Small laboratories and pilot lines ask us for a machine that rinses and dries wafers between wet steps.
We want to sell a floor-standing wafer spin rinse dryer.

1. Volume and cost: 200 a year, for at most $12,000 each without the controller.
2. Load: one cassette of 25 wafers of 100 mm. It is 143 mm long, 102 mm high, and 121, 109 and 70 mm wide at rim, body and feet. The wafers stand 3 mm over its feet. It weighs 0.6 kg full.
3. Output: 130 wafers an hour. The recipe is 60 s of rinsing at 300 rpm, then drying in hot nitrogen for 300 s at 2,000 rpm and 120 s at 1,000 rpm. Later recipes need 2,500 rpm.
4. Services: deionized water at 1.7 to 2.1 bar, using 5 to 8 L/min; nitrogen at 2.1 to 2.4 bar, at most 200 L/min. Both come in flared 3/8 in PFA tube. The drain hose is 1-1/4 in and the exhaust hose 1-1/2 in. Power is 120 V, 15 A, through an IEC C19 lead.
5. Size: at most 510 mm wide, 750 mm deep with its connections, and 1,350 mm high. Mass: at most 100 kg.
6. Cleanliness: wetted parts stand deionized water and flushing with hydrogen peroxide. Wafers come out without static charge. The purity of the drain water can end the rinse.
7. Safety: Stop, an opened door or a power cut stops the rotor within 15 s, and the door stays held until then. Leaks must not reach the mains parts. A sideways push at the top of a fifth of its weight must not tip it; bolting down is allowed.
8. Use: loaded from the front, 700 to 950 mm above the floor. The cassette comes to rest upright. The rotor comes out through the door for cleaning.
9. Our controller slides in from the front. Its front plate is 300 x 45 mm with 6 mm corners; its body, centred behind, is 265 x 30 x 400 mm. It weighs 5 kg, runs on 24 V, and has a 28-pin plug with 5 V signals.
10. We fabricate plastic and stainless sheet, and can pay for simple moulds, not large ones.

---

**What the brief comes down to**

At 130 wafers an hour, a cassette has 25 × 3,600 / 130 = 692 s. The recipe takes 480 s, and blowing the water line empty adds 10 s. About 200 s remain for speed changes and handling, so one chamber is enough.

At 2,000 rpm a wafer's rim, about 50 mm out, sees 0.05 × 209² = 2,180 m/s², or 220 g. The loaded cassette's centre lies 3 mm below the axis. At 3,000 rpm that pulls with 0.6 × 0.003 × 314² = 178 N, so the rotor must be balanced for its load.

**Layout**

1. *The axis falls 10 degrees toward the rear.* With an upright axis the wafers would lie flat and hold water, and the shaft seal would sit at the bottom of the wet bowl. With a level axis only friction would keep the cassette in, and the bowl would not drain. At 10 degrees its weight pulls the cassette toward the rotor's back with 1 N, and the 188 mm bowl falls 33 mm to its drain. The axis meets the front panel 819 mm above the floor.

2. *Electrics below, chamber above, controller on top.* Beside the chamber, a 510 mm cabinet would leave 510 − 24 − 360 = 126 mm next to the bowl's flange; on a side wall, the motor drive would stand out 170 mm. The price is water above mains. The deck between them is therefore a tray with 9 mm kerbs, holding 2.2 L, with its own drain. Cables pass it in glands, and its screw holes are blind.

3. *A welded polypropylene cabinet, 460 mm wide.* A moulded one needs tools that 200 a year cannot repay. A stainless one needs finishing, and every panel earthed, which works against the cost aim. The side walls are 12 mm. At 20 mm the pair would gain 2 × 0.66 m² × 0.008 m × 910 kg/m³ = 9.6 kg and use up nearly all the room under the mass limit.

**Bowl and rotor**

4. *The rotor is a welded 316L cage.* Four guides hold the cassette's rim and feet, and a sleeved rod passes 1.5 mm above the wafers to keep them in. The 260 mm disc comes out through the 290 mm mouth after one M6 bolt.

5. *The bowl is rolled 316L, 322 mm inside.* Nozzles stand 21 mm into it and still clear the disc by about 10 mm. Two blanket heaters warm it through its 2 mm wall. A moulded bowl would be another large tool.

6. *Eight nozzles at 20 mm pitch cover the cassette's length.* With 1.6 mm orifices, 1.15 bar across them and a discharge coefficient of 0.45, they pass 6.6 L/min. The drain box carries a resistivity probe, and an ioniser on the bowl's wall removes charge.

7. *A 2.4 mm orifice sets the drying gas at 140 L/min.* The heater gives it 350 W after losses: 350 / (0.0027 kg/s × 1,040) is a rise of about 125 K. A larger heater would crowd the 15 A supply.

**Drive, stopping and the upright rest**

8. *The motor sits directly on the rotor's shaft.* It gives 1.25 N·m × 314 rad/s = 393 W at 3,000 rpm. A belt would add a second shaft, and dust.

9. *The drive floats with the bowl's back, and the bowl's wall stands still.* Four rubber mounts (75 N/mm together) and a folded rubber seal (50 N/mm) carry 16 kg sideways: √(125,000 / 16) = 88 rad/s, about 840 rpm. That lies between the rinsing speed and the slower drying speed. The motor plate's arms bend so that the drive rocks near 1,500 rpm, between the two drying speeds; this is an estimate.

10. *Braking needs no supply.* When the contactor drops, two poles that are closed at rest put a resistor across the motor. With a normally open contact, a broken wire would leave Stop dead. So Stop is a latching emergency stop, red on yellow, whose normally closed contact feeds the door switch, and through it the contactor's coil.

11. *An inflated seal holds the door.* It swells inside the mouth ring and vents through a 0.1 mm jet, so it should outlast the braking. But it grips by friction alone, and can't replace a lock.

12. *A heart-shaped cam turns the rotor upright.* Holding it with the motor would fail whenever the contactor is open. An air cylinder gives 491 mm² × 0.22 N/mm² less an 18 N spring, or 90 N; the 100 : 70 lever makes that 129 N at the roller.

**Fluids**

13. *Nitrogen opens the four valves and springs shut them.* No coil sits on a water valve. Opening takes 145 N of spring and 16 N of drag on 864 mm², or 1.86 bar. A 2.1 bar supply leaves 0.24 bar for the losses in filter and tubes at full flow, which have to be worked out.

**How it is made**

- Cabinet, panels and drain box: polypropylene, mostly routed flat. Grooves locate the sheets for hot-gas welding. The box's two elbows are turned pipes, mitred and butt-welded.
- Bowl and rotor: 316L, laser-cut, rolled, turned or milled, then TIG welded and electropolished.
- Brackets and plates: laser-cut, and bent where needed.
- Nozzles, bushes and most spacers: turned from bar.
- Door seal, bowl seal and swirl cores: simple moulds.
- Bought: motor parts, bearings, ferrofluid seal, drive, heaters, solenoids, ioniser, fittings, switches, castors and feet.

**Order of assembly**

1. Weld the cabinet; fit inserts, glands, castors and feet.
2. Weld and polish the bowl; fit manifold, nozzles, ioniser and heaters.
3. Add bowl back, mounting plate, motor and positioner, and slide this module in from the front.
4. Fit valves, pilot manifold, drain box and inlets from the rear.
5. Lay the cables in the empty base, then slide in the wired power plate.
6. Bolt in the rotor; fit controller bay, panels and door.
7. Level it on site and bolt it to the floor.

**Check against the brief**

- Cost: not costed; parts, labour and moulds have to be priced against $12,000. Routed sheet and simple moulds serve it; the changes below add to it.
- Moulds: three, not costed; the largest presses a rubber ring 333 mm across.
- Cassette: as drawn it fits when cold, with 0.5 mm each side at rim and feet, 0.2 mm each side at the body and 1 mm in height. But from 20 to 90 °C its PFA body outgrows the steel cage by 109 × 70 × (0.00012 − 0.000016) = 0.8 mm, twice its room, so the side rods must stand wider apart. How far has to be worked out; the welded cage is then to be tested with a cassette.
- Output: the 490 s cycle fits; dryness is to be tested.
- Speed: 3,000 rpm by the motor's rating, to be tested. Recipes must not dwell within 15% of 840 or 1,500 rpm.
- Water: about 6.1 to 6.8 L/min over the supply range, to be tested.
- Nitrogen: drying, bowl purge and ioniser take 158 L/min at 2.25 bar and about 165 at 2.4 bar; to be tested.
- Connections: met, with 3/8 in flares, 32 and 38 mm nipples for the two hoses, and a C20 inlet. The deck's drain needs one more 3/8 in tube, which the buyer must be asked for.
- Current: 12.9 A of 15 A by the units' ratings with everything on, but without the power supply's losses and power factor, to be added from its data sheet; to be tested while the motor speeds up.
- Size: width and height met, 460 mm of 510 and 1,212 mm of 1,350. The depth is 688 mm, measured to the elbow nipples. Straight ones would end at 669 mm and leave the hoses only 750 − 669 = 81 mm to bend in. So one elbow turns the drain hose down, and the other turns the exhaust hose, only 24 mm to its side, up. With an exhaust hose 51 mm thick and 13 mm for its clip, the depth is 669 + 26 + 13 = 708 mm of 750. The tray's drain union ends at 665 mm and the two inlets at 651 mm; whether their tubes and the C19 lead can bend in the room left is to be worked out.
- Mass: 90 kg, an estimate; to be weighed.
- Resistance to deionized water and peroxide, static charge and ending the rinse by purity: to be tested.
- Stopping: about 10 s from 3,000 rpm, with the door seal above 1 bar for about 15 s. Both are estimates to be tested. It is also to be tested that turning the emergency stop free restarts nothing, and that its head never catches on the yellow ring when pressed: it has (32 − 30) / 2 = 1 mm round it, and the panel floats 0.8 mm. The door's hold is missed, as only friction keeps it shut.
- Leaks: missed if a water tube tears, else to be tested. At 2.1 bar its 6.4 mm bore can lose up to 20.5 m/s × 32 mm² = 0.66 L/s and fill the tray in about 3 s, too fast for the 3/8 in drain, so a float switch must shut a valve at the water inlet. The heaters' own mains connections stay in the chamber; a hood shields the thermostats' terminals, and the terminal strips are covered. Against spray, both need splash-proof housings. The valve's place and pilot line, the switch's level and wiring, and the housings' sealed cable entries have to be worked out.
- Tipping: missed when free-standing. Even about the outer edges of the feet it takes only 883 N × 0.23 m / 1.212 m = 168 N, against 177 N. At 510 mm wide it would take 186 N, a thin margin, so two M10 floor anchors are compulsory; the anchored cabinet is to be tested.
- Loading height: met, 819 mm at the axis, within 700 to 950 mm. Rotor through the door: met, 260 mm through 290 mm.
- Upright rest: to be tested. After a power cut it is missed: the rotor stops anywhere and is turned by hand. Whether that will do is a question for the buyer; if not, a battery must feed the controller and the positioner's solenoid, but not the contactor.
- Controller: its fit is met, with a 272 x 52 mm window for its 265 x 30 mm body and at least 0.5 mm round its front plate, once the panel, which floats 0.8 mm, is set to it. Its weight on the rails, 24 V supply, plug and signals are to be tested with it.

Weak spots: the door has no mechanical lock. A spring bolt must lock the door until the rotor stands, even if the speed sensor fails, with a release for power cuts that needs a tool. The bolt's place, its strike in the door and a second sign that the rotor stands have to be worked out. An empty rotor runs out of balance, by the same 178 N at 3,000 rpm. That stays open: a cassette sensor must bar such runs, or a safe speed for them be worked out.

The model that follows has neither the lock nor the leak protection, that is the inlet valve with its float switch and the splash-proof housings. Its release waits for both, and for the side rods' new places.

design.py (build123d, millimetres) builds the pieces and their assembly, and ends with product, the parts list, where each made piece names the folder of its shop programs. Its other words: bodies: what moves as one, the first standing still; joins: how the copies of a body hold; joints: a tree, each at 0 in the pose drawn; stops: copies that meet at the end of a range; loops: pins that close a linkage; springs: their two ends; cables: drawn only; order: each copy with the way it comes from, and how far; show: about six seconds of the product at work; set: formed after fitting; along: threaded on before the wire is fixed; bends: pressed aside as the other moves; carries: the load of its use; yearly: how many are made in a year; spec: the ratings, loads, sizes and flows of such a product; drives: what moves each axis; tools: tool points with their payload; harnesses: wires and cables with their ends, holds and runs, cut to length. Part 1 of 8:

FILE: design.py
"""Wafer spin rinse dryer: one chamber, floor-standing, with a rotor for a cassette of 100 mm wafers."""

import math
from collections import namedtuple

from build123d import *


# The chamber has its own frame, BOWL: u to the right, v up the leaning panel, and "depth" along the
# rotor's axis, from the panel's face inward. A name that ends in _AT is a place; (a, b) is from a to b.

# ---------------------------------------------------------------- threads and clearance holes
CLEAR = {3: 3.4, 4: 4.5, 5: 5.5, 6: 6.6, 8: 9, 10: 11, 12: 13.5}
G18, G14, G38 = (9.728, 0.907), (13.157, 1.337), (16.662, 1.337)  # ISO 228 pipe threads: diameter, pitch
M3, M4, M5, M6, M8, M10, M12, M20, M22 = (3, 0.5), (4, 0.7), (5, 0.8), (6, 1), (8, 1.25), (10, 1.5), (12, 1.75), (20, 1.5), (22, 1.5)
WEDGE = {5: (9, 5.4, 1.8), 6: (10.8, 6.5, 1.8), 8: (13.5, 8.7, 2.5)}  # pairs of wedge lock washers, on all that shakes with the motor: outside, bore, height
WASHER = (9, 4.3, 0.8)  # ISO 7089 M4: outside, bore, thickness
E_CLIP = {4: (9, 0.7, 0.8), 8: (16, 1, 1.1)}  # DIN 6799, by the groove's diameter: outside, thickness, the groove's width

CASTOR_D = 50  # wheel diameter
CASTOR_W = 20  # tread width
CASTOR_H = 70  # total height, floor to plate top
CASTOR_PL = 60  # plate length
CASTOR_PW = 60  # plate width
CASTOR_PT = 2  # plate thickness
CASTOR_HX = 48  # bolt holes apart, along the plate's length
CASTOR_HY = 48  # bolt holes apart, along its width
CASTOR_HOLE = 6.2  # bolt hole
CASTOR_OFF = 23  # axle behind the swivel axis
CASTOR_HUB = 25  # hub length, between the fork's legs
CASTOR_AXLE = 6  # axle bolt
CASTOR_T = 2  # fork sheet thickness
CASTOR_RACE = 40  # diameter of the swivel bearing
CASTOR_RH = 8  # height of the swivel bearing
FOOT_M = 12  # thread diameter, M
FOOT_PITCH = 1.75  # thread pitch
FOOT_STUD = 80  # length of thread above the hexagon
FOOT_D = 60  # base diameter
FOOT_H = 28  # height from the floor to the hexagon's top
FOOT_RIM = 4.4  # height of the base's rim
FOOT_AF = 17  # hexagon for the spanner, across flats
FOOT_HEX = 7  # height of the hexagon
FOOT_BALL = 16  # ball diameter
BUTTON_BEZEL = 29.5  # bezel diameter
BUTTON_BEZEL_H = 11  # bezel height
BUTTON_THREAD = 22  # barrel thread, major diameter
BUTTON_BUTTON = 22.5  # button diameter
BUTTON_TRAVEL = 4  # button travel
BUTTON_PANEL = 2  # panel thickness for which the nut is drawn
BUTTON_BLOCKS = [-10]  # x of each contact block's middle
BUTTON_BLOCK_L = 40  # contact block length, along y
BUTTON_DEPTH = 52  # depth behind the panel's front
STOP_HEAD, STOP_HEAD_AT = (30, 12), 16  # the emergency stop's head, which passes the chamber panel's hole: diameter, height; its underside over the front plate
STOP_BLOCKS = [-10, 10]  # x of its contact blocks: normally open, normally closed
STOP_RING = (52, 32, 2)  # its yellow background: outside, bore, thickness
ISOLATOR_D = 40  # diameter
ISOLATOR_H = 40  # height over the plates, without studs
ISOLATOR_THREAD = 8  # thread, major diameter
ISOLATOR_PLATE = 2  # thickness of the plates
ISOLATOR_NUT = 8  # depth of the tapped hole in each plate
CUT_OUT_CAP = 17  # cap's brim
CUT_OUT_CAP_H = 4.5  # top of the cap's collar
CUT_OUT_BODY = 15  # body diameter
CUT_OUT_BODY_H = 11  # top of the body
CUT_OUT_TOP = 20  # top of the tabs
CUT_OUT_TAB = 6.3  # tab width
CUT_OUT_TAB_T = 0.8  # tab thickness
CUT_OUT_PITCH = 24  # between the screws
CUT_OUT_HOLE = 3.4  # screw hole
CUT_OUT_LONG = 32  # length over the bracket
RELAY_L = 60  # length
RELAY_W = 45  # width
RELAY_H = 23  # height
RELAY_BASE = 3  # metal base's thickness
RELAY_PITCH = 47.6  # between the two mounting holes
RELAY_HOLE = 4.5  # mounting hole, and slot at the other end
RELAY_TY = 12.7  # terminals, from the middle line
RELAY_M1 = 4  # mains terminal screws, M
RELAY_M2 = 3  # control terminal screws, M
GLAND_D = 20  # entry thread, major diameter
GLAND_TL = 9  # length of the entry thread, from the hexagon
GLAND_RING = 1  # sealing ring under the hexagon, squeezed
GLAND_S = 25  # spanner size of body and dome nut
GLAND_H = 27  # height above the panel, tightened
GLAND_HEX = 6.5  # top of the body's hexagon above the panel
GLAND_NECK = 21.2  # neck inside the dome nut
GLAND_SEAL = 17.2  # outside of the seal
GLAND_CMAX = 13  # thickest cable
TRUNK_D, GLAND_INSERT = 9, (GLAND_CMAX + 0.1, 18)  # the six thick cables; the insert that closes a gland on one
LEAD_GLAND, LEAD_GLAND_S, LEAD_GLAND_H, LEAD_GLAND_TL = (12, 1.5), 15, 20, 8  # thread, spanner size, height above the plate, length of thread
TIE_MOUNT, TIE_MOUNT_EAR, TIE_MOUNT_REACH, TIE_TUNNEL = (9, 10, 8), 3.5, 10, (5.5, 2.5)  # its bridge; its ear's thickness; from screw to bridge; the room for the tie

# ---------------------------------------------------------------- cabinet
WIDTH = 460
DEPTH = 635
UNDERSIDE = CASTOR_H
BASE_H, CHAMBER_H, BAY_H = 434, 531, 185
TILT = 10
SIN, COS = math.sin(math.radians(TILT)), math.cos(math.radians(TILT))
KNEE_Z = UNDERSIDE + BASE_H
BAY_Y, BAY_Z = CHAMBER_H * SIN, KNEE_Z + CHAMBER_H * COS
HEIGHT = BAY_Z + BAY_H
WALL, SLAB, THIN = 12, 20, 6  # polypropylene sheet
INSIDE = WIDTH - 2 * WALL
HOUSED, SHEET_PLAY, RUN_OUT = 3, 0.2, 2  # what is welded on a wall is let into it so deep; a housing runs so far past an edge
HOUSING_W = {THIN: 6.3, WALL: 12.5, SLAB: 20.7}  # each takes the thickest sheet that ISO 15013 allows
SPAN = INSIDE + 2 * HOUSED
BACK_Y = DEPTH - THIN
FLOOR_Z = UNDERSIDE + SLAB
SHELF_Y, SHELF_Z = 112, 1010
HATCH, HATCHES_AT, HATCH_LAP = (140, 150, 25), [(-100, 228), (100, 228)], 14  # in the shelf
CLEAT = 25
CHAMBER_CLEAT = (10, 520)  # up the leaning panel
EDGE_BEVEL, OPENING_BEVEL, KNEE_GAP = 3, 4, 2.5
PANEL_SCREW_X, PANEL_SINK_D, PANEL_SINK = 205, 13, 6
SCREW_SLEEVE_D, SCREW_SLEEVE_BORE, COLLAR_T = 8, 6.2, 1.5  # under the heads of panel and hinge screws
PANEL_HOLE, PANEL_COLLAR_D, HINGE_COLLAR_D = 9.5, 11.4, 10.3  # a panel floats 0.8 each way on each sleeve, which the welded cabinet needs
BASE_SCREWS, CHAMBER_SCREWS, BAY_SCREWS = (52, BASE_H - 52), (52, 486), (31.5, BAY_H - 31.5)
PLATE_SCREWS, BAY_PLATE_SCREWS = (90, 270, 450), (60, 125)
COVER_Z = (KNEE_Z - SLAB, SHELF_Z + THIN)
COVER_SCREWS, COVER_INLET_D, COVER_DRAIN_D = (540, 765, 990), 32, 52  # its notches clear the inlets' nuts and the exhaust hose
VENT, VENT_PITCH, VENT_ROWS = (120, 6), 14, (70, 320)
MAINS_AT, MAINS_CUT, MAINS_SCREWS = (-150, 190), (32, 25), 42  # in the back wall
MAINS_TIE_AT = (MAINS_AT[0], 280)  # over the inlet
CASTORS_AT = [(x, y) for y in (155, 505) for x in (-185, 185)]
FEET_AT = [(x, y) for y in (72, 590) for x in (-200, 200)]
ANCHOR_W, ANCHOR_T, ANCHOR_STEP, ANCHOR_REACH, ANCHOR_RIM = 50, 4, 35, 62, 16  # brackets from the rear feet to two M10 floor anchors
LEAD_AT, PLUG, PLUG_AT = (-152, 600), (44, 50, 20), (-178, 480)  # the controller's lead and its plug on the shelf
LEAD_TOP = 1102
GLANDS_AT = [(150, 410), (195, 500), (195, 564), (195, 602), (-30, 570)]  # in the deck: motor, heaters, sensors, solenoids, controller
PAD, PAD_R = (240, 40), 6.5
SLIM_PAD = (170, 24)  # the outline of a terminal pad or a tie rail
TIE_RAIL_H, TIE_RAIL_T, TIE_PITCH, TIE_SLOT, TIE_SLOTS = SLAB - HOUSED, 5, 12, (6, 11), 12
LOW_RAILS_AT = {"drop": (460, 290, 0), "low": (290, 180, 90)}  # tie rails on both walls of the base: y, z, turn
HIGH_RAILS_AT = {"heaters": (380, 640, 90), "sensors": (500, 780, 90), "riser": (607, 655, 90), "solenoids": (538, 882, 0)}  # on the chamber's right wall
INSERTS = {5: (6, 10), 6: (7, 12)}  # heat-set, for the screws of panels, front plate and cover: diameter, length
DECK_INSERT, DECK_PILOT = (10, 14), (8.5, 15)  # self-tapping, under the mounting plate's foot, and its hole: diameter, length
KERB_H, KERBS_Y = 9, (50, BACK_Y - 9)  # they make the deck a drip tray of 2.2 L; their front faces
LEAK_AT, LEAK_OUTLET = (-150, 520), (150, MAINS_AT[1])  # the tray's drain: in the deck, in the back wall
COMBS_AT = [(66, 294), (66, 394), (66, 540), (139, 262)]  # under the deck; the last is the motor cable's
LANE_DROP, COMB, COMB_EYES, THROAT = 22, (50, 32), (-11, 11), 0.8  # a cable snaps through a throat of that share of its diameter

# ---------------------------------------------------------------- controller bay (x, height over its panel's lower edge)
SLOT, SLOT_AT, SLOT_R = (302, 47), (-34, 77), 7
BAY_WINDOW, BAY_SILL = (272, 52), 60
PLATE_T = 5
RAIL_T, RAIL_W, RAIL_H, RAIL_EAR = 1.5, 17, 18, (26, 46)
CROSSBAR, CROSSBAR_T, CROSSBAR_DEPTH = 20, 2, 420
BAY_STOP, BAY_STOP_X, BAY_STOP_SCREW = (22, 30, 4), -165, -10
CROSSBAR_BLOCK, CROSSBAR_BLOCK_R, CROSSBAR_SCREW = (22, 15, 30), 3, 12.5
RAIL_STUD_L, RAIL_STUD_IN, RAIL_STUD_DEPTHS = 16, 10, {-1: 395, 1: 240}  # left, right

# ---------------------------------------------------------------- door
AXIS_AT = (10, 320)  # the rotor's axis on the leaning panel
DOOR_MID = -22
OPENING_U, OPENING_H, OPENING_CUTS, OPENING_R = (-161, 159), 378, (75, 111), 11
DOOR_U, DOOR_H, DOOR_CUTS, DOOR_R = (-157, 153), 369, (75, 107), 8
DOOR_FACE, DOOR_T, DOOR_SWING = -1, 12, 136.4
DOOR_BACK = DOOR_FACE + DOOR_T
HINGE_U, HINGE_DEPTH = DOOR_U[0] + DOOR_T / 2, DOOR_FACE + DOOR_T / 2
BLOCK_W, BLOCK_H, BLOCK_T, BLOCK_GAP = 33, 49, WALL - DOOR_FACE, (3, 4)
BLOCK_SCREW_U, BLOCK_SCREWS = 17.5, (8.5, 40.5)  # from the pin, from the block's inner end
BLOCK_SINK_D, BLOCK_SINK, BLOCK_BEVEL = 10.5, 6.5, 1.5
BLOCK_V = DOOR_H / 2 - BLOCK_H  # the blocks' inner ends, each side of the door's middle
KNUCKLE = BLOCK_V - BLOCK_GAP[1]
PIN_D, PIN_IN, PIN_SEAT, PIN_BORES, PIN_SLOT = 6, 22, 6.1, (3, 2.5), (1, 1.5)
SIGHT_D, SIGHT_BEVEL_D, SIGHT_BEVEL = 180, 213, 9.5
WINDOW_PCD = 255
WINDOW_D, WINDOW_GROOVE_D, WINDOW_LIP, WINDOW_T, WINDOW_BEVEL = 286, 274, 2, 15, 2
DOOR_SEAL_D, DOOR_SEAL_W, DOOR_SEAL_T, DOOR_SEAL_SQUEEZE = WINDOW_D, 9, 2.5, 0.8  # vented, it clears the welded mouth by 1.5, of which a warm door takes 0.7
DOOR_SEAL_PLAY, DOOR_SEAL_R = 0.4, 2  # its crown is so much narrower than the groove, and has rounded edges
DOOR_SEAL_LIP = (0.7, 0.3, 0.5)  # a lip's thickness at heel and tip, and its fillet
SEAL_FEED_AT, SEAL_PORT, FEED_D, FEED_RISER, FEED_OUTLET = (-109, 70), PIN_IN + 6, 3, 4.2, 2.5  # nitrogen to the seal, through the upper hinge
FEED_RING, FEED_RING_SEAT = (5.5, 1.5), (8.6, 1.1)  # O-ring: bore, cord; its seat: diameter, depth
DOOR_PLUG, DOOR_PLUG_SUNK = (5, 3), 0.6  # diameter, length
PIN_RING, PIN_GROOVE, PIN_RINGS_AT = (4.5, 1), 1.3, (4 - PIN_IN, BLOCK_GAP[1] + PIN_IN - 4)  # O-rings on the upper pin
PIN_LEAD_IN, PIN_LEAD_ANGLE, PIN_LEAD_R = 1.2, 20, 0.3  # ISO 3601-2, where they enter door and block: length, angle, radius of both edges
BLOCK_SEAT_AT, DOOR_SEATS_AT = (0, 0, -DOOR_T / 2), [(HINGE_U, DOOR_MID + end * KNUCKLE, -DOOR_T / 2) for end in (-1, 1)]  # the mouths of the pins' seats; lower, upper
SEAL_PORT_AT = (HINGE_U, DOOR_MID + BLOCK_V + SEAL_PORT)
HINGE_SCREWS_AT = [(HINGE_U + BLOCK_SCREW_U, DOOR_MID + end * (BLOCK_V + v)) for end in (1, -1) for v in BLOCK_SCREWS]
HANDLE_L, HANDLE_W, HANDLE_OUT, HANDLE_T, HANDLE_LET_IN, HANDLE_SCREWS = 135, 14, 17, 2, 3, (-45, 45)
MAGNET, MAGNET_SEAT, MAGNET_CAP, MAGNET_AT = (10, 5), 10.2, (12, 2), (144, -84)
REED_AT, REED_SCREWS, REED_T = (163, -93), 14, 6  # set lower than the magnet, so that 5 mT run along the reed, and 3 with the door 5 ajar
REED_SOCKET_AT, BUTTON_CLAMPS = (-6.5, 0, 13), (-13, 13)  # the mouth of the door switch's socket; the wire entries in a contact block's back
BUTTONS_AT, BUTTON_HOLE = [(151.5, -151.5), (151.5, -203)], 37  # stop, start
HAND_HOLE, HAND_HOLE_AT, BOWL_EARTH_AT = (300, 62, 20), (-20, -264), (165, -262)  # in the front plate, behind the chamber panel

# ---------------------------------------------------------------- bowl
MOUTH_D, MOUTH_T, MOUTH_END = 290, 4, 21
BOWL_R, BOWL_T = 161, 2
BOWL_OUT = BOWL_R + BOWL_T
BOWL_FRONT, BOWL_END = WALL + PLATE_T, 205
BOWL_L = BOWL_END - BOWL_FRONT
TROUGH_EDGES, TROUGH_AT, TROUGH_R = (-99, -61), (61, -174), 18
DRAIN_D, DRAIN_CLEAR, SPIGOT_T, SPIGOT_L = 32, 34, 1.5, 50  # takes 1-1/4 in hose
DRAIN_AT = (TROUGH_AT[0], TROUGH_AT[1] - TROUGH_R + DRAIN_D / 2 - SPIGOT_T)
FLANGE_R, FLANGE_SCREWS = 180, (172.5, 8, -57.5)  # radius, count, first angle
BOWL_SEAL_FRONT = BOWL_END + PLATE_T
BOWL_SEAL_R, BOWL_SEAL_T, BOWL_SEAL_GAP, BOWL_SEAL_ROOM = 166.5, 2.5, 2, 1  # squeezed by a fifth, with room to swell
FOLD_R, FOLD_H, FOLD_T, FOLD_CROWN = (154.5, 160), 9, 1, 2.5  # the seal's fold, between clamp ring and flange: 50 N/mm across the axis
CLAMP_R, CLAMP_T = (141, 153.5), 4
CLAMP_STUDS, CLAMP_STUD_L, CLAMP_STUD_FLANGE = (147, 16, 5), 20, (5.5, 1)  # welded on the clamp ring's back
STUD_SPACER = (7, 5.7)  # outside, bore
RINSE_ANGLE, NOZZLE_DEPTHS = 27.5, [54 + 20 * k for k in range(8)]
NOZZLE_D, NOZZLE_AF, NOZZLE_STEM, ORIFICE = 11, 12, 12, 1.6  # eight pass 6.6 L/min at 1.15 bar, with a discharge coefficient of 0.45; tubes and valves take 0.85 bar more
NOZZLE_NECK, NOZZLE_FLATS, NOZZLE_TIP = 9, 7, 5
NOZZLE_BORE, SWIRL_ROOM, SWIRL_CORE_L, SWIRL_SLOT, SWIRL_SLANT, SWIRL_STEM = 4, (3.5, 2), 3, 1.3, 30, (1.8, 39.2)
RINSE_BAR, RINSE_W, RINSE_TOP, RINSE_GALLERY, RINSE_PORTS = (40, 203), 28, 192, 180, (144, 104)
RINSE_BORE, WELD_PLAY, NOZZLE_HOLE, EMITTER_HOLE = 8.8, 0.1, 8.3, 10.3
NOZZLE_ROOM = 9  # the shell's holes; the hot manifold outgrows it by 1 between the end nozzles
GASKET_T, GASKET_GAP, GASKET_W, GASKET_WEB, GASKET_CHANNEL = 2, 1.6, 15, 4, 22  # of 40 Shore A; squeezed by a fifth, it pulls each nozzle with 105 N
DRY_ANGLE, DRY_DEPTH, DRY_SLOT = 170, 72, (66, 26)
DRY_BLOCK, DRY_TOP, DRY_ROOF, DRY_PORT = (82, 42), 188, 4, 175
PURGE_ANGLE, PURGE_DEPTH, PURGE_JETS = 52, 72, (-4, 4)
PURGE_BOSS, PURGE_TOP, PURGE_PORT, PURGE_ROOM = (22, 32), 186, 175, 14
ION_ANGLE, EMITTER_DEPTHS, EMITTER_D = 126, (140, 168), 17
ION_TOP, EMITTER_BORE, EMITTER_NECK, BLANKET_STATS = 190, 3, 7.8, (10, 45)
ION_HEAD, ION_GASKET_W, ION_GALLERY, EMITTER_STEM = (60, 30), 18, -3, 14
SPANNER_HOLE, SPANNER_PINS = 1.5, 12  # in an emitter bush's head
ION_PORT = Vector(sum(EMITTER_DEPTHS) / 2, -ION_HEAD[1] / 2, 178)
BLANKET, BLANKET_T, BLANKET_ANGLES, BLANKET_DEPTH = (152, 197), 2, (-19, 219), 115
STAT_D, STAT_H, BLANKET_LEAD_H = 20, 11, 7  # a blanket's lead is moulded into the side of its cut-out's boss

# ---------------------------------------------------------------- rotor (u, v when it stands upright)
Guide = namedtuple("Guide", "u v lip back holes first pitch")  # the corner of its rebate; v of its two edges; its holes, from the disc
ROTOR_TURN = 140
RING_D, RING_BORE, RING_FRONT, RING_T = 186, 153, 64, 6
BALANCE_R = 84.5
BALANCE_HOLES = [(-71.5, 10), (-81.5, 10), (-90, 6), (-98.5, 10), (-108.5, 10), (-126.5, 8.5), (0, 9)]  # angle, diameter
RING_TRIM, RING_TRIM_ANGLE = (8, 2.5), -150  # a blind one in its back: diameter, depth
INDEX_PIN_V, INDEX_PIN_D, INDEX_PIN_OUT = 86, 5, 6
DISC_D, DISC_FLAT_D, DISC_FRONT, DISC_T, DISC_RIM = 260, 170, 204, 8, 4
DISC_POCKET, DISC_POCKET_R, DISC_POCKETS = (12, 4), 72, (-107, -93, -79)  # in its back, for balance: diameter, depth; angles
CAGE_L = DISC_FRONT - RING_FRONT - RING_T
NOTCH_CORNER, NOTCH_R = (66, 55), 3
GUIDE_T, GUIDE_LIP, GUIDE_HOLE = 10, 2.5, 11.5
GUIDE_BEVEL, GUIDE_BEVEL_ANGLE, GUIDE_BEVEL_R = 2, 30, 2.5  # the lead-in at a guide's front end
UPPER_GUIDE = Guide(u=61, v=47, lip=38, back=63, holes=8, first=21, pitch=15)  # holds the rim of a 100 mm cassette
LOWER_GUIDE = Guide(u=35.5, v=-56, lip=-42, back=-72, holes=6, first=24.5, pitch=17)  # holds its feet
FLUTE, FLUTE_DEPTH, FLUTE_R = (17, 127), 3.5, 5.5  # for balance, in a lower guide's outer face, from its front end
ROD_D, ROD_SEAT, RETAINER_V, RETAINER_L, SLEEVE_D, SLEEVE_L = 8, 3, 54, 139, 11, 134
SLEEVE_BORE, SLEEVE_NOSE = ROD_D - 0.1, (8.6, 4)  # its nose leads the wafers in: diameter, length
RETAINER_NECK_D, SLEEVE_NECK_D, SLEEVE_NECK, SLEEVE_NECK_AT = 7.2, 10.5, 3, 22  # from the disc, where the rod is hardly bent
SADDLE_W, SADDLE_TIP, SADDLE_SLOPE = 14, RETAINER_V + 1.5, (62, 68)  # v of its horns and of its slope's ends
SIDE_ROD_R, SIDE_ROD_ANGLES, SIDE_ROD_BEND = 60, (-12, -168), 10  # they pass a cassette's body 109 wide
STUD_U, STUD_D, STUD_OUT = 41.5, 7, 3
CASSETTE_L, CASSETTE_KG, WAFER_D, WAFER_LIFT = 143, 0.6, 100, 3  # of PFA, with 25 wafers that stand so high over its feet
CASSETTE_V = LOWER_GUIDE.v + WAFER_LIFT + WAFER_D / 2  # its centre is taken to be theirs; they pass 1.5 under the retaining rod's sleeve
HUB_D, HUB_END, DISC_SPIGOT, BOLT_SINK, BOLT_SINK_D, BOLT_SEAL = 40, 234, 3, 6, 11.5, (11, 6.7, 1)

# ---------------------------------------------------------------- drive
MOUNT_FRONT, MOUNT_T, MOUNT_W, MOUNT_TOP, MOUNT_FOOT = BOWL_SEAL_FRONT + BOWL_SEAL_GAP, 6, 360, 185, 80
MOUNT_SCREWS_U, MOUNT_SCREW_BACK, MOUNT_HOLE, MOUNT_EARTH_AT = (-100, -20, 115), 58, 8, (160, -225)
EYE_D, EYE_U, EYE_V = 16, 105, 165  # the chamber is lifted in by two eyes
LEAD_GLANDS_AT, EARTH_GLAND_AT = [(130, -205), (-110, -205), (165, -110)], (135, -245)  # in the mounting plate: the two blankets, the buttons' cable; the bowl's earth
DRIVE_PLATE_FLOOR, DRIVE_PLATE_BACK, HOUSING_FRONT, HOUSING_NECK_D, HOUSING_FLANGE_T = 217, 224, 222.5, 76, 12
ISOLATORS, DECK_WASHER = (215, 4, 45), (17, 6.4, 3)  # DIN 7349, over holes that let the foot find its place
MOTOR_PLATE_FRONT, MOTOR_PLATE_T = MOUNT_FRONT + MOUNT_T + ISOLATOR_H, 6
MOTOR_FLANGE = MOTOR_PLATE_FRONT + MOTOR_PLATE_T
MOTOR_FLANGE_D, MOTOR_FLANGE_T, MOTOR_SCREWS, PILOT_D = 118, 10, (52, 4, 45), 70
MOTOR_EARTH_AT = (0, -MOTOR_SCREWS[0])
MOTOR_D, MOTOR_END, CAP_END, CAP_SCREWS = 90, 334, 360, (40, 4, 45)
CARTRIDGE_FRONT, CAP_SEAL_D, LABYRINTH, LABYRINTH_AT = 236, 50, (45, 2), (3.25, 6.75, 10.25)
CAP_NOTCHES, CAP_NOTCH, GUTTER_D, GUTTER_AT, WEEP_D = 6, (5, 4), 54, 233, 3  # what passes the labyrinth runs off before the cartridge; a notch's width and depth
CARTRIDGE_RING, CARTRIDGE_GROOVE, CARTRIDGE_RING_AT = (51, 2), (55.1, 2.65), 246  # O-ring: bore, cord; its groove: diameter, width; depth
SHAFT_RING, SHAFT_GROOVE, SHAFT_RING_AT = (22.5, 1.5), (22.7, 2), 239.5
RELIEF, THREAD_RELIEF, CENTRE_HOLE = (2, 0.3), 3, 4  # beside a seat's shoulder: width, depth
FRONT_BEARING, FRONT_BEARING_AT, BEARING_PLAY = (25, 52, 15), 255, 0.3  # 6205; the preload holds it on the cartridge, and the play takes up the motor plate's tolerance
REAR_BEARING, REAR_BEARING_AT, WAVE_T = (20, 47, 14), 340, 1.5  # 6204, preloaded
STATOR_D, STATOR_BORE, STATOR_L, STATOR_FRONT, WINDING = 70, 51, 18, 296, 5
MAGNET_BORE, AIR_GAP, MOTOR_LEAD, MOTOR_GLAND, MOTOR_GLAND_FACE = 40, 0.6, 322, (16, 1.5), (22.5, 43.5)
NOSE_D, SHAFT_BOLT, SPACER_D, SPACER_BORE, TAIL_D = 20, 15, 30, FRONT_BEARING[0] + 0.04, 16
NOSE_KEY, NOSE_KEY_AT, TAIL_KEY, TAIL_KEY_AT = (6, 14), 225, (5, 14), 380.5  # ISO 773

# ---------------------------------------------------------------- positioner and speed sensor
POSITIONER_T = 4
SPEED_DISC_D, SPEED_DISC_T, SPEED_DISC_FRONT, SPEED_SLOTS = 90, 1.5, 373, 30
CAM_FRONT = SPEED_DISC_FRONT + SPEED_DISC_T
CAM_LOW, CAM_ARM, CAM_TIP_R = 23, 3.6, 3  # the heart's least radius; its arcs' centres lie so far off the axis both ways
CAM_HUB, CAM_T, CAM_HUB_R, CAM_WEIGHT_R, CAM_HOLES = 4, 12, 14, 37.5, (14, 10)
CAM_END = CAM_FRONT + CAM_HUB + CAM_T
ROLLER_D, ROLLER_W, ROLLER_LIFT = 16, 11, 1.5
PIVOT_AT, POST_D, POST_THREAD, JOURNAL_D, PIVOT_CLIP, CLIP_LAND = (38, 70), 16, 10, 10, 8, 2.5
ROLLER_ARM, PUSH_ARM, LEVER_W, LEVER_T, LEVER_FRONT = 70, 100, 16, 6, 392
STROKE, CYLINDER_U, CYLINDER_SIDE, CYLINDER_L, CYLINDER_HOLES, CYLINDER_ROD, ROD_OUT = 25, 80, 39.5, 64, 26, 10, 6
PISTON, CYLINDER_PORT, CLEVIS_STUD, CLEVIS_NECK, CLEVIS_SLOT, LEVER_PLAY = (41, 52), 6, 9, (4.6, 2), (7.5, 17.5), 0.1
LEVER_SWING = math.degrees(math.atan(STROKE / 2 / PUSH_ARM))
SEATED = STROKE - 1  # the roller lands in the cam's notch with stroke to spare
LEVER_SEATED = math.degrees(math.atan((SEATED - STROKE / 2) / PUSH_ARM))
PUSH_V, PUSH_DEPTH = PIVOT_AT[1] - PUSH_ARM, LEVER_FRONT + LEVER_T / 2
CLEVIS_L, CLEVIS_D, CLEVIS_PIN = CYLINDER_U - ROD_OUT - PIVOT_AT[0] - STROKE / 2, 16, 5
CLEVIS_SHOULDER, CLEVIS_CLIP, CLEVIS_GRIP, CLEVIS_PIN_HEAD = 6, 4, CLEVIS_D + 0.2, (8, 1.6)
POST_SHOULDER = LEVER_FRONT - CAP_END - POSITIONER_T - LEVER_PLAY
POST_GROOVE = POST_SHOULDER + LEVER_T + 2 * LEVER_PLAY
BOARD_T, BOARD_R, BOARD_HOLE = 1.6, 2, 3.2
SPEED_BOARD, SPEED_BOARD_U, SPEED_BOARD_HOLES, SPEED_BOARD_LIFT = (34, 36), -64, [(4, -12), (4, 12)], 4
SPEED_PLUG, FORK_X, FORK_LEADS = (-10, 0), SPEED_BOARD[0] / 2 + 1, -4.3
SPEED_TIE_AT = (-56, -28)  # the screw of a tie mount on the positioner plate

# ---------------------------------------------------------------- water and nitrogen (y, z on the side walls)
TUBE_D, TUBE_BORE, PILOT_TUBE_D = 9.5, 6.4, 4  # PFA, 3/8 in
FLARE_H, PUSH_IN_H, CHECK_VALVE_H = 24, 16, 48
PUSH_IN_STUD = {M5: (4, 10), G18: (6, 13)}  # length of thread, across flats
RESTRICTOR_H, ION_JET, SEAL_JET = 12, 0.3, 0.1  # the ioniser gets 2.2 L/min; the door seal's 38 ml take 15 s to fall to 1 bar
VALVE_PANEL, VALVE_PANEL_AT, VALVE_PANEL_SCREWS = (290, 440), (475, 775), (180, 400)
LINE_H = 22  # all tubes run this high over the valve panel
VALVES = ["rinse", "manifold purge", "bowl purge", "drying"]
VALVES_AT = [(444, 950 - 64 * k) for k in range(len(VALVES))]
EAR_T = 5  # of the filter's clip and the terminal strips
HEADER, HEADER_AT, HEADER_SCREWS, SWITCH_PORT = (30, 180, 35), (579, 822), [(9, -56), (9, 56)], 32  # 50 of free tube to each valve, to flare it and take both nuts
FILTER_D, FILTER_BODY, FILTER_L, CLIP_SCREWS = 36, (10, 80), 100, [(-28, 0), (28, 0)]  # it hangs in the header's inlet
FILTER_AT = (HEADER_AT[0], HEADER_AT[1] - (HEADER[1] + sum(FILTER_BODY)) / 2)
HEATER, HEATER_AT, HEATER_PORTS = (140, 32, 32), (400, 656), (-40, 50)
HEATER_SCREWS, HEATER_LIFT = [(-48, -11), (62, 11)], LINE_H - HEATER[2] / 2
HEADER_BORE, HEADER_BORE_L, HEATER_BORE, HEATER_EARTH_AT = 10, 96, 13, (62, -8)
CUT_OUT_X, LIMITER_X, SPACER_RELIEF, SPACER_NECK = 32, -2, 3, 9.4
INLET_BOSS, INLET_SPIGOT, INLET_ROOM, FLOW_PORT_H = (26, HEATER[2], 30), (12, 4), 22, 14  # on the heater block
HOOD_X, HOOD_T, HOOD_OUT, HOOD_FALL, HOOD_SCREWS = (-22, 54), 1, 54, 10, (-10, 42)  # over the thermostats; it falls by so many degrees
PRESSURE_SWITCH, HEATER_HEAD, PROBE_HEAD = (28, 44), (12, 18), (20, 40)  # diameter, height
PILOT_BAR, PILOT_BAR_AT, PILOT_BAR_SCREWS = (140, 30, 20), (490, 940), [(-63, -7), (63, -7)]
STATIONS, SOLENOID_SCREWS = [18 * (k - 2.5) for k in range(6)], [(-5, -10.5), (5, 10.5)]
PILOT_GALLERY, PILOT_BORE, PILOT_PORT_D, SOLENOID_FOOT, SOLENOID_H = 4, 8, 2, 7, 42
SOLENOID_SOCKET_AT = (3, -14, 35)  # its mouth looks down, so that no drip runs in
STRIP, STRIP_SCREWS, STRIPS_AT = (140, 22, 18), [(-64, 0), (64, 0)], [(440, 650, 90), (555, 780, 90)]  # heaters, sensors: y, z, turn
STRIP_WAYS, STRIP_ENTRY, STRIP_SHAFTS = 18, 7, (-2.2, 2.2)  # the height of its wire entries; its two rows of sockets for bridges
INLETS_X, INLET_H, INLET_Y = (-172, -94), 34, 615  # nitrogen, water
UNION, UNION_HOLE, UNION_ENDS = (16, 1.5), 16.4, (36, 25)  # thread; its hole; lengths outside and inside, where 18 stand past the lock nut
LEAK_UNION_IN = 35  # likewise, through the back wall
BRACKET, BRACKET_T, BRACKET_X, BRACKET_SCREWS = (120, 58, 36), 2, -133, [(-10, -22), (10, -22)]
HOSE_D, HOSE_ON, HOSE_KNEE, HOSE_BEND = 41.3, 26, 350, 420
BOX, BOX_Y, BOX_FLOOR_W, BOX_HOUSED = (110, 140, 100), 450, 146, 2
BOX_SCREWS, NIPPLE_L, OUTLET_H, PROBE_AT, SCREEN_T = (128, 100), {"inlet": 36, "outlet": 85}, 20, (-32, 16), 3
SCREEN_GROOVE, SCREEN_PLAY, SCREEN_HOLE = 2.5, 0.5, 5
EXHAUST_D, EXHAUST_BORE, EXHAUST_AT = 38, 32.6, (24, 70)  # takes 1-1/2 in hose; its 200 L/min carry off the nitrogen and keep the box under suction
NIPPLE_WALL, NIPPLE_GROOVE, NIPPLE_GROOVES = 3, (2, 0.8), (8, 13, 18)  # the hose sinks into these: width, depth; from the tip
ELBOW_L = 55  # from the corner of an outlet's elbow to the tip that takes the hose

# ---------------------------------------------------------------- the four gas-piloted valves (heights over the valve panel)
VALVE_SIDE, VALVE_R, VALVE_TIES, TIE_H, VALVE_DOME_D = 44, 3, 33, 90.5, 32
TIE_SPRING = (10, 4.2, 3.4)  # disc springs under each tie screw, as fitted: 290 N, and still 220 N when the plastics have crept by 0.3
TIE_SEAT = TIE_H - TIE_SPRING[2] - WASHER[2]
VALVE_BASE, VALVE_SCREWS = (70, 5), [(-28, 15), (28, -15)]  # length, thickness
VALVE_BODY_TOP, VALVE_BARREL_TOP, VALVE_TOP, VALVE_LIFT, SPIGOT_PLAY = 42, 74, 94, 3, 0.1
VALVE_BORE, VALVE_PORT, VALVE_OUTLET = 6, (9, 11.5), -9  # the ports: depth of thread and of floor
SEAT_D, SEAT_H, VALVE_ROOM_D, VALVE_ROOM = 8, 34, 26, (31, 46)
DIAPHRAGM_D, DIAPHRAGM_BORE, DIAPHRAGM_T, DIAPHRAGM_H = 34, 8, 1, (39, 39.8)  # it is squeezed between these heights
POPPET_D, POPPET_STUD, PISTON_THREAD, POPPET_NECK = 14, 10, 11.5, (3.8, 1.6)  # thread relief: diameter, width
BARREL_BORE, BARREL_FLOOR, PISTON_H, PISTON_PLAY, FLAG_D, FLAG_HOLE, SPRING_POCKET = 36, 60, (61, 68), 0.15, 8, 8.5, 23
PISTON_RING, PISTON_GROOVE = (32, 2), (32.6, 2.65)  # O-ring: bore, cord; its groove: diameter, width
ROD_RING, ROD_GROOVE, ROD_RING_H = (11, 1.5), (11.5, 2), 51
VALVE_PILOT_H, VALVE_PILOT_X, WEEP_H, LEAD_IN = 53, 13.5, 44.5, 0.8
SPRING_D, SPRING_WIRE, SPRING_COILS, SPRING_FREE, SPRING_FITTED = 22, 2.4, 4, 34, 22  # 116 N shut and 145 N open; the O-rings drag 16 N, and 2.4 bar lift the diaphragm with 78 N
DRYING_ORIFICE, PURGE_ORIFICE, ORIFICE_L, ORIFICE_COLLAR = 2.4, 0.8, 6, (11, 1.5)  # choked at 2.25 bar, they pass 140 and 16 L/min, with a discharge coefficient of 0.8

# ---------------------------------------------------------------- electrics in the base (x, height over the floor)
POWER_Y, POWER_PLATE, POWER_T, POWER_FOOT, POWER_SCREWS_X = 250, (370, 360), 5, 60, (-160, 0, 160)
DIN_RAIL_L, DIN_RAIL_AT, DIN_RAIL_SCREWS = 280, (-35, 265), (-132, 132)
DUCT, DUCT_WALL, DUCT_SLOT, DUCT_PITCH, DUCT_SCREWS = (300, 25, 40), 1.5, 4, 10, (-135, 135)
DUCTS_AT = {side: (-33, DIN_RAIL_AT[1] + side * 77) for side in (1, -1)}  # over and under the rail
BREAKER, CONTACTOR, SUPPLY, FUSE_HOLDER, TERMINAL = (18, 85, 70), (45, 77, 86), (40, 90, 100), (18, 78, 60), (6, 64, 60)
TERMINAL_PITCH, END_STOP, CLAMP_OUT, UPPER_OUT = 6.2, (6, 44, 36), 20, 50  # the upper clamps stand out beyond the ducts' lids
TERMINALS = ["live 1", "live 2", "heat 1", "heat 2", "drive", "earth 1", "earth 2", "inlet", "neutral 1", "neutral 2", "neutral 3", "gas", "blankets", "brake"]
BREAKER_X, CONTACTOR_X, FUSES_X, SUPPLY_X, TERMINALS_X = -148, -112, (-76, -57), -20, [12 + TERMINAL_PITCH * k for k in range(len(TERMINALS))]
END_STOPS_X = (BREAKER_X - (BREAKER[0] + END_STOP[0]) / 2, TERMINALS_X[-1] + (TERMINAL[0] + END_STOP[0]) / 2)
POLES, COIL_CLAMPS = (-15, -5, 5, 15), (5, 15)  # the contactor's, of which the inner two poles are closed at rest; A1, A2
SUPPLY_CLAMPS, DC_CLAMPS = (-14, -7, 0), (7, 14)  # live, neutral, earth; plus, minus
BRIDGE_PRONG = (2.5, 12)
MOTOR_DRIVE, MOTOR_DRIVE_AT, MOTOR_DRIVE_SCREWS = (40, 168, 170), (155, 230), 156
Socket = namedtuple("Socket", "plug side out room")  # on the drive's top (1) or underside (-1), so far from the plate; no two are alike

DRIVE_SOCKETS = {"mains": Socket("pluggable 5.08 3", 1, 60, (15.7, 9, 8)), "brake": Socket("pluggable 5.08 4", 1, 92, (20.7, 9, 8)), "motor": Socket("pluggable 5.08 5", 1, 124, (25.8, 9, 8)),
                 "hall": Socket("Micro-Fit 2x3", 1, 155, (10.3, 7.3, 6)), "control": Socket("pluggable 3.81 6", -1, 70, (24, 7.5, 6))}
RELAYS_AT = [(-140, 115), (-80, 115)]  # nitrogen heater, blankets
RESISTOR, RESISTOR_AT, RESISTOR_SCREWS, RESISTOR_LEADS = (30, 110, 16), (105, 110), 98, (-9, 0, 9)
INTERFACE, INTERFACE_AT, INTERFACE_HOLES, INTERFACE_LIFT = (110, 80), (15, 115), (100, 70), 8
INTERFACE_PLUGS = {"supply": (-21, 32), "contactor": (-36, 32), "controller": (-45, 0), "solenoids": (12, 32), "sensors": (46, -12), "relays": (-36, -32), "drive": (34, -32)}
DEVICE_SCREWS_AT = [(x, h + end * apart / 2) for (x, h), apart in [(MOTOR_DRIVE_AT, MOTOR_DRIVE_SCREWS), (RESISTOR_AT, RESISTOR_SCREWS)]
                    + [(at, RELAY_PITCH) for at in RELAYS_AT] for end in (-1, 1)]
DUCT_SCREWS_AT = [(x + dx, h) for x, h in DUCTS_AT.values() for dx in DUCT_SCREWS]
POWER_EARTH_AT, DEVICE_BASE = (-173, 130), 3
POWER_TIES_AT = {"solenoids": (72, 28), "solenoids near": (30, 28), "controller": (-86, 42), "relays": (-62, 62)}  # the screws of tie mounts
FOOT_TIE_AT = (85, 48)  # one more on the foot, where the screened cable has room for its bend
SHOULDER, NOSE = 0.65, 0.55  # shares of a rail device's depth and height
MAINS_FLANGE, MAINS_DEPTH, MAINS_PINS, MAINS_TAB = 3, 24, [(-6.5, -4), (6.5, -4), (0, 4)], (6.3, 0.8, 9)
LUG_L, LUG_T, LUG_BARREL, LOCK_WASHER_T = 17, 0.8, 4.5, 0.6

# ---------------------------------------------------------------- lanes in which tubes and wires cross the chamber (y, z)
TUBES_Z, PILOTS_Z, PILOTS_PITCH = SHELF_Z - LANE_DROP, 912, 14
LEAD_D, SENSOR_D, LOOM_D, EARTH_D = 5.6, 4.2, 5.5, 3.5  # leads of blankets, heater switch and buttons; sensors' cables; the gas heater's sleeve; an earth wire
LINE_EYE, LINE_RIM, EYE_RIM, TUBE_EYE, TUBE_THROAT = 6.5, 12, 7, TUBE_D + 0.5, 8
HANGER_Y, HANGER_H, HANGER_LEG, HANGER_TOE = (148, HEADER_AT[0] + LINE_RIM), 28, 470, 788  # the debris screen lifts out under its toe
HANGER_EYES = {"door seal": (375, SHELF_Z - 10, PILOT_TUBE_D, -90), "ioniser purge": (390, TUBES_Z, PILOT_TUBE_D, -90), "pilot supply": (HANGER_Y[1] - EYE_RIM, TUBES_Z, PILOT_TUBE_D, 0),
               **{f"{name} pilot": (HANGER_LEG + EYE_RIM, PILOTS_Z - k * PILOTS_PITCH, PILOT_TUBE_D, 180) for k, name in enumerate(VALVES)},
               "ioniser": (HANGER_LEG + EYE_RIM, PILOTS_Z - len(VALVES) * PILOTS_PITCH, SENSOR_D, 180),
               "supply pressure": (525, HANGER_TOE + EYE_RIM, SENSOR_D, -90)}  # y, z, diameter, the way its throat opens
HANGER_TIES = {"ioniser": (335, 996, 0), "controller": (572, 885, 90), "controller low": (572, 810, 90)}  # y, z, the cable's slope
STAND_X, STAND_Y, STAND_TOP, STAND_HORN = -35, (348, 500), 647, (436, 472, 708)  # its horn: y at foot and tip, z
STAND_EYES = {"blanket": (STAND_Y[0] + EYE_RIM, 622, LEAD_D, 180), "switch": (372, STAND_TOP - EYE_RIM, LEAD_D, 90), "heater": (392, STAND_TOP - EYE_RIM, LOOM_D, 90),
              "speed": (486, STAND_HORN[2] - EYE_RIM, SENSOR_D, 90)}
STAND_TIES = {"low": (486, 580, 90), "high": (486, 630, 90)}
ARM_X, ARM_Z, ARM_H, ARM_TIES_X = (STAND_X - WALL, 125), 680, 40, {"inner": 35, "outer": 110}
ARM_Y = STAND_Y[1] - HOUSED  # its front, on which the cables lie
STAND_WINDOW, STAND_SILL = (90, 80), 25

# ---------------------------------------------------------------- the nets at the boards' plugs, from pin 1 on
SOLENOID_FEEDS = {"SEAL": "+24V", "POSITIONER": "+24V", "DRYING": "+24V", "BOWL_PURGE": "+24V", "MANIFOLD_PURGE": "+24V", "RINSE": "SAFE"}  # from the front solenoid to the rear one
HEATER_NETS, INPUT_NETS, DRIVE_NETS = ["GAS_HEATER", "BLANKETS"], ["DOOR", "STOP", "START", "PRESSURE", "SAFE"], ["SPEED_SET", "SPEED_RETURN", "DRIVE_RUN", "DRIVE_READY"]
COMMAND_NETS = [f"{name}_ON" for name in [*HEATER_NETS, "IONISER", *reversed(SOLENOID_FEEDS), "CONTACTOR"]]  # the controller's optocouplers join these to 5 V
PLUG_NETS = {
    "supply": ["VIN", "GND"],
    "contactor": ["SAFE", None, "CONTACTOR"],  # three ways, the middle one empty, so that it can't be swapped with the supply's
    "solenoids": [*SOLENOID_FEEDS.values(), *SOLENOID_FEEDS],
    "relays": [*HEATER_NETS, "SAFE", "SAFE"],
    "drive": ["SAFE", "GND", *DRIVE_NETS],
    "sensors": ["DOOR", "+24V", "STOP", "START", "PROBE_A", "PROBE_B", "+5V", "TACHO", "GND", "IONISER", "+24V", "PRESSURE"],
    "controller": ["GND", *DRIVE_NETS, "PROBE_A", "PROBE_B", "GND", *[f"{name}_SEEN" for name in [*INPUT_NETS, "TACHO"]], "+5V", *COMMAND_NETS, "GND", "+24V", "+24V"],
    "speed": ["+5V", "TACHO", "GND"],
}

# ---------------------------------------------------------------- frames: z points out of the face that each one lies on
BASE = Pos(0, 0, UNDERSIDE) * Rot(90, 0, 0)
FACE = Pos(0, 0, KNEE_Z) * Rot(90 - TILT, 0, 0)
BAY = Pos(0, BAY_Y, BAY_Z) * Rot(90, 0, 0)
BOWL = FACE * Pos(*AXIS_AT)
ROTOR = BOWL * Rot(0, 0, ROTOR_TURN)
REAR = Location(Plane((0, BACK_Y, 0), (-1, 0, 0), (0, 1, 0)))
LEFT = Location(Plane((-INSIDE / 2, 0, 0), (0, 1, 0), (1, 0, 0)))
RIGHT = Location(Plane((INSIDE / 2, 0, 0), (0, -1, 0), (-1, 0, 0)))
FLUIDS = LEFT * Pos(0, 0, 2 * WALL)
POWER = Pos(0, POWER_Y, FLOOR_Z) * Rot(90, 0, 0)
FLIP = Rot(180, 0, 0)
UP, DOWN = (Align.CENTER, Align.CENTER, Align.MIN), (Align.CENTER, Align.CENTER, Align.MAX)
X, Y, Z = Vector(1, 0, 0), Vector(0, 1, 0), Vector(0, 0, 1)


# ================================================================ sketches and features that many pieces use
def polar(radius, angle):
    return radius * math.cos(math.radians(angle)), radius * math.sin(math.radians(angle))


def circle_of(radius, count, first):
    return [polar(radius, first + 360 * k / count) for k in range(count)]


def corners(across, up, about=(0, 0)):
    return [(about[0] + i * across / 2, about[1] + j * up / 2) for j in (-1, 1) for i in (-1, 1)]


def both_sides(heights, x=PANEL_SCREW_X):
    return [(side * x, h) for h in heights for side in (-1, 1)]


def shifted(about, places):
    return [(about[0] + x, about[1] + y) for x, y in places]


def pair(about, apart):
    """Two places, one above the other."""
    return shifted(about, [(0, -apart / 2), (0, apart / 2)])


def profile(*points, plane=Plane.XY):
    """A closed outline; a third number rounds that corner."""
    with BuildSketch(plane) as outline:
        with BuildLine():
            Polyline([p[:2] for p in points], close=True)
        make_face()
        for p in points:
            if len(p) > 2:
                fillet(outline.vertices().sort_by_distance((p[0], p[1], 0))[0], p[2])
    return outline.sketch


def half_section(*points):
    """To revolve about z: (radius, depth) points, with the first one's depth at z = 0."""
    return profile(*[(p[0], points[0][1] - p[1], *p[2:]) for p in points], plane=Plane.XZ)


def folded(line, thickness, radius, plane=Plane.XY):
    """The section of bent sheet about its middle line, with that inside radius."""
    line = [Vector(p) for p in line]
    ways = [(b - a).normalized() for a, b in zip(line, line[1:])]
    sides = {1: [], -1: []}
    for p, before, after in zip(line, ways[:1] + ways, ways + ways[-1:]):
        mitre, turn = Z.cross(before + after) / (1 + before.dot(after)), before.cross(after).Z
        for side, edge in sides.items():
            q = p + mitre * (side * thickness / 2)
            edge.append((q.X, q.Y, radius + thickness * (turn * side < 0)) if abs(turn) > 0.01 else (q.X, q.Y))
    return profile(*sides[-1], *reversed(sides[1]), plane=plane)


def drill(d, depth, *places, along=-Z):
    """Holes from their mouths; a thread is drawn at its major diameter."""
    with Locations(*[Plane(Vector(p), z_dir=along) for p in places]):
        Cylinder(d / 2, depth, align=UP, mode=Mode.SUBTRACT)


def drilled(d, depth, *places, along=-Z):
    """The same, ending in the drill's point."""
    drill(d, depth, *places, along=along)
    with Locations(*[Plane(Vector(p), z_dir=along).offset(depth) for p in places]):
        Cone(d / 2, 0, 0.3 * d, align=UP, mode=Mode.SUBTRACT)


def core_of(size):
    """The stock drill for a tap."""
    core = size[0] - size[1]
    return round(core, 1) if core < 13 else round(2 * core) / 2


def tapped(size, depth, *places, along=-Z, core_depth=None):
    """Blind threads; unless told otherwise the drill goes three pitches deeper."""
    drilled(core_of(size), core_depth or depth + 3 * size[1], *places, along=along)
    drill(size[0], depth, *places, along=along)


def pierce(d, *places):
    with Locations(*places):
        Hole(d / 2)


def boss(d, height, *places, along=Z):
    with Locations(*[Plane(Vector(p), z_dir=along) for p in places]):
        Cylinder(d / 2, height, align=UP)


def ring_groove(d, bore, width, *heights):
    """Round z, about these heights."""
    with Locations(*[(0, 0, z) for z in heights]):
        add(tube(d, bore, width, Align.CENTER), mode=Mode.SUBTRACT)


def house(housings, z=0, depth=HOUSED):
    """Grooves and rebates in the face at this height; each is a shoulder from a to b, and a width to the left of it."""
    for a, b, width in housings:
        a, b = Vector(a), Vector(b)
        aside = Z.cross(b - a).normalized() * width
        extrude(profile(*[(p.X, p.Y) for p in (a, b, b + aside, a + aside)], plane=Plane.XY.offset(z)), depth, both=True, mode=Mode.SUBTRACT)


def across(y, width, length=SPAN):
    """A housing along x through a whole sheet, from this y on."""
    return (-length / 2 - RUN_OUT, y), (length / 2 + RUN_OUT, y), width


def seats(size, radius, places, z=0):
    """The outlines of pockets for pieces of this size."""
    with BuildSketch(Plane.XY.offset(z)) as outlines:
        with Locations(*places):
            RectangleRounded(*[HOUSING_W.get(side, side + SHEET_PLAY) for side in size], radius)
    return outlines.sketch


def snap_eyes(*eyes):
    """Eyes that grip a cable; each is a place, the cable's diameter and the way its throat opens."""
    with BuildSketch() as outlines:
        for x, y, d, angle in eyes:
            with Locations(Pos(x, y) * Rot(0, 0, angle)):
                Circle(d / 2)
                Rectangle(LANE_DROP, THROAT * d, align=(Align.MIN, Align.CENTER))
    return outlines.sketch


def tie_holes(ties):
    """One on each side of a cable that is tied flat on a sheet."""
    return [p for y, z, slope in ties.values() for p in shifted((y, z), circle_of(TIE_PITCH / 2, 2, slope + 90))]


def countersink(thread, *places):
    with Locations(*places):
        CounterSinkHole(CLEAR[thread] / 2, 1.12 * thread, counter_sink_angle=90)  # ISO 10642


def hexagon(across_flats, z=0):
    with BuildSketch(Plane.XY.offset(z)) as flats:
        RegularPolygon(across_flats / 2, 6, major_radius=False)
    return flats.sketch


def mirrored(piece, plane):
    with BuildPart() as twin:
        add(piece)
        mirror(about=plane, mode=Mode.REPLACE)
    return twin.part


def front_of(piece):
    return piece.faces().filter_by(Plane.XY).sort_by(Axis.Z)[-1]


def deep(depth, u=0, v=0, frame=BOWL):
    return frame * Pos(u, v, -depth)


def on_bowl(angle, depth, radius=0):
    """On the bowl's wall: z outward, x toward the rear, y counter-clockwise."""
    return Rot(0, 0, angle) * Pos(radius, 0, -depth) * Rot(0, 90, 0)


def seat_radius(d, radius=BOWL_R):
    """How far from the axis a flat shoulder of diameter d meets a hollow wall."""
    return math.sqrt(radius**2 - (d / 2) ** 2)


# ================================================================ cabinet: routed polypropylene, hot-gas welded
def behind_cleat(v):
    return tuple((FACE * Pos(0, v, -WALL - PLATE_T - CLEAT)).position)[1:]


WALL_HOUSINGS = [
    ((DEPTH, FLOOR_Z), (0, FLOOR_Z), SLAB + RUN_OUT),  # floor
    ((0, KNEE_Z - SLAB), (DEPTH, KNEE_Z - SLAB), HOUSING_W[SLAB]),  # deck
    ((BAY_Y, SHELF_Z), (DEPTH, SHELF_Z), HOUSING_W[THIN]),  # shelf
    ((BAY_Y, HEIGHT - WALL), (DEPTH, HEIGHT - WALL), WALL + RUN_OUT),  # roof
    ((BACK_Y - WALL, KNEE_Z - SLAB / 2), (BACK_Y - WALL, UNDERSIDE), WALL + RUN_OUT),  # back wall
    ((WALL + CLEAT, UNDERSIDE), (WALL + CLEAT, KNEE_Z - SLAB / 2), CLEAT + RUN_OUT),  # the three cleats
    (behind_cleat(0), behind_cleat(CHAMBER_H), PLATE_T + CLEAT + RUN_OUT),
    (*[(BAY_Y + WALL + PLATE_T + CLEAT, z) for z in (SHELF_Z + THIN, HEIGHT)], PLATE_T + CLEAT + RUN_OUT),
]
BACK_HOUSING, KERB_HOUSINGS = across(BACK_Y - WALL, WALL + RUN_OUT), [across(y, HOUSING_W[THIN]) for y in KERBS_Y]
LEFT_PADS = [(PAD, (*at, 0)) for at in pair(VALVE_PANEL_AT, VALVE_PANEL_SCREWS[1])] + [(SLIM_PAD, at) for at in LOW_RAILS_AT.values()]
RIGHT_PADS = [(PAD, (*PILOT_BAR_AT, 0))] + [(SLIM_PAD, at) for at in (*STRIPS_AT, *LOW_RAILS_AT.values(), *HIGH_RAILS_AT.values())]
COVER_SCREWS_AT = both_sides(COVER_SCREWS, (WIDTH - WALL) / 2)
HATCH_SCREWS = corners(HATCH[0] + HATCH_LAP, HATCH[1] + HATCH_LAP)
CROSSBAR_BLOCK_AT = (BAY_Y + CROSSBAR_DEPTH + CROSSBAR_SCREW, BAY_Z + BAY_SILL - CROSSBAR_T - CROSSBAR_BLOCK[2] / 2)
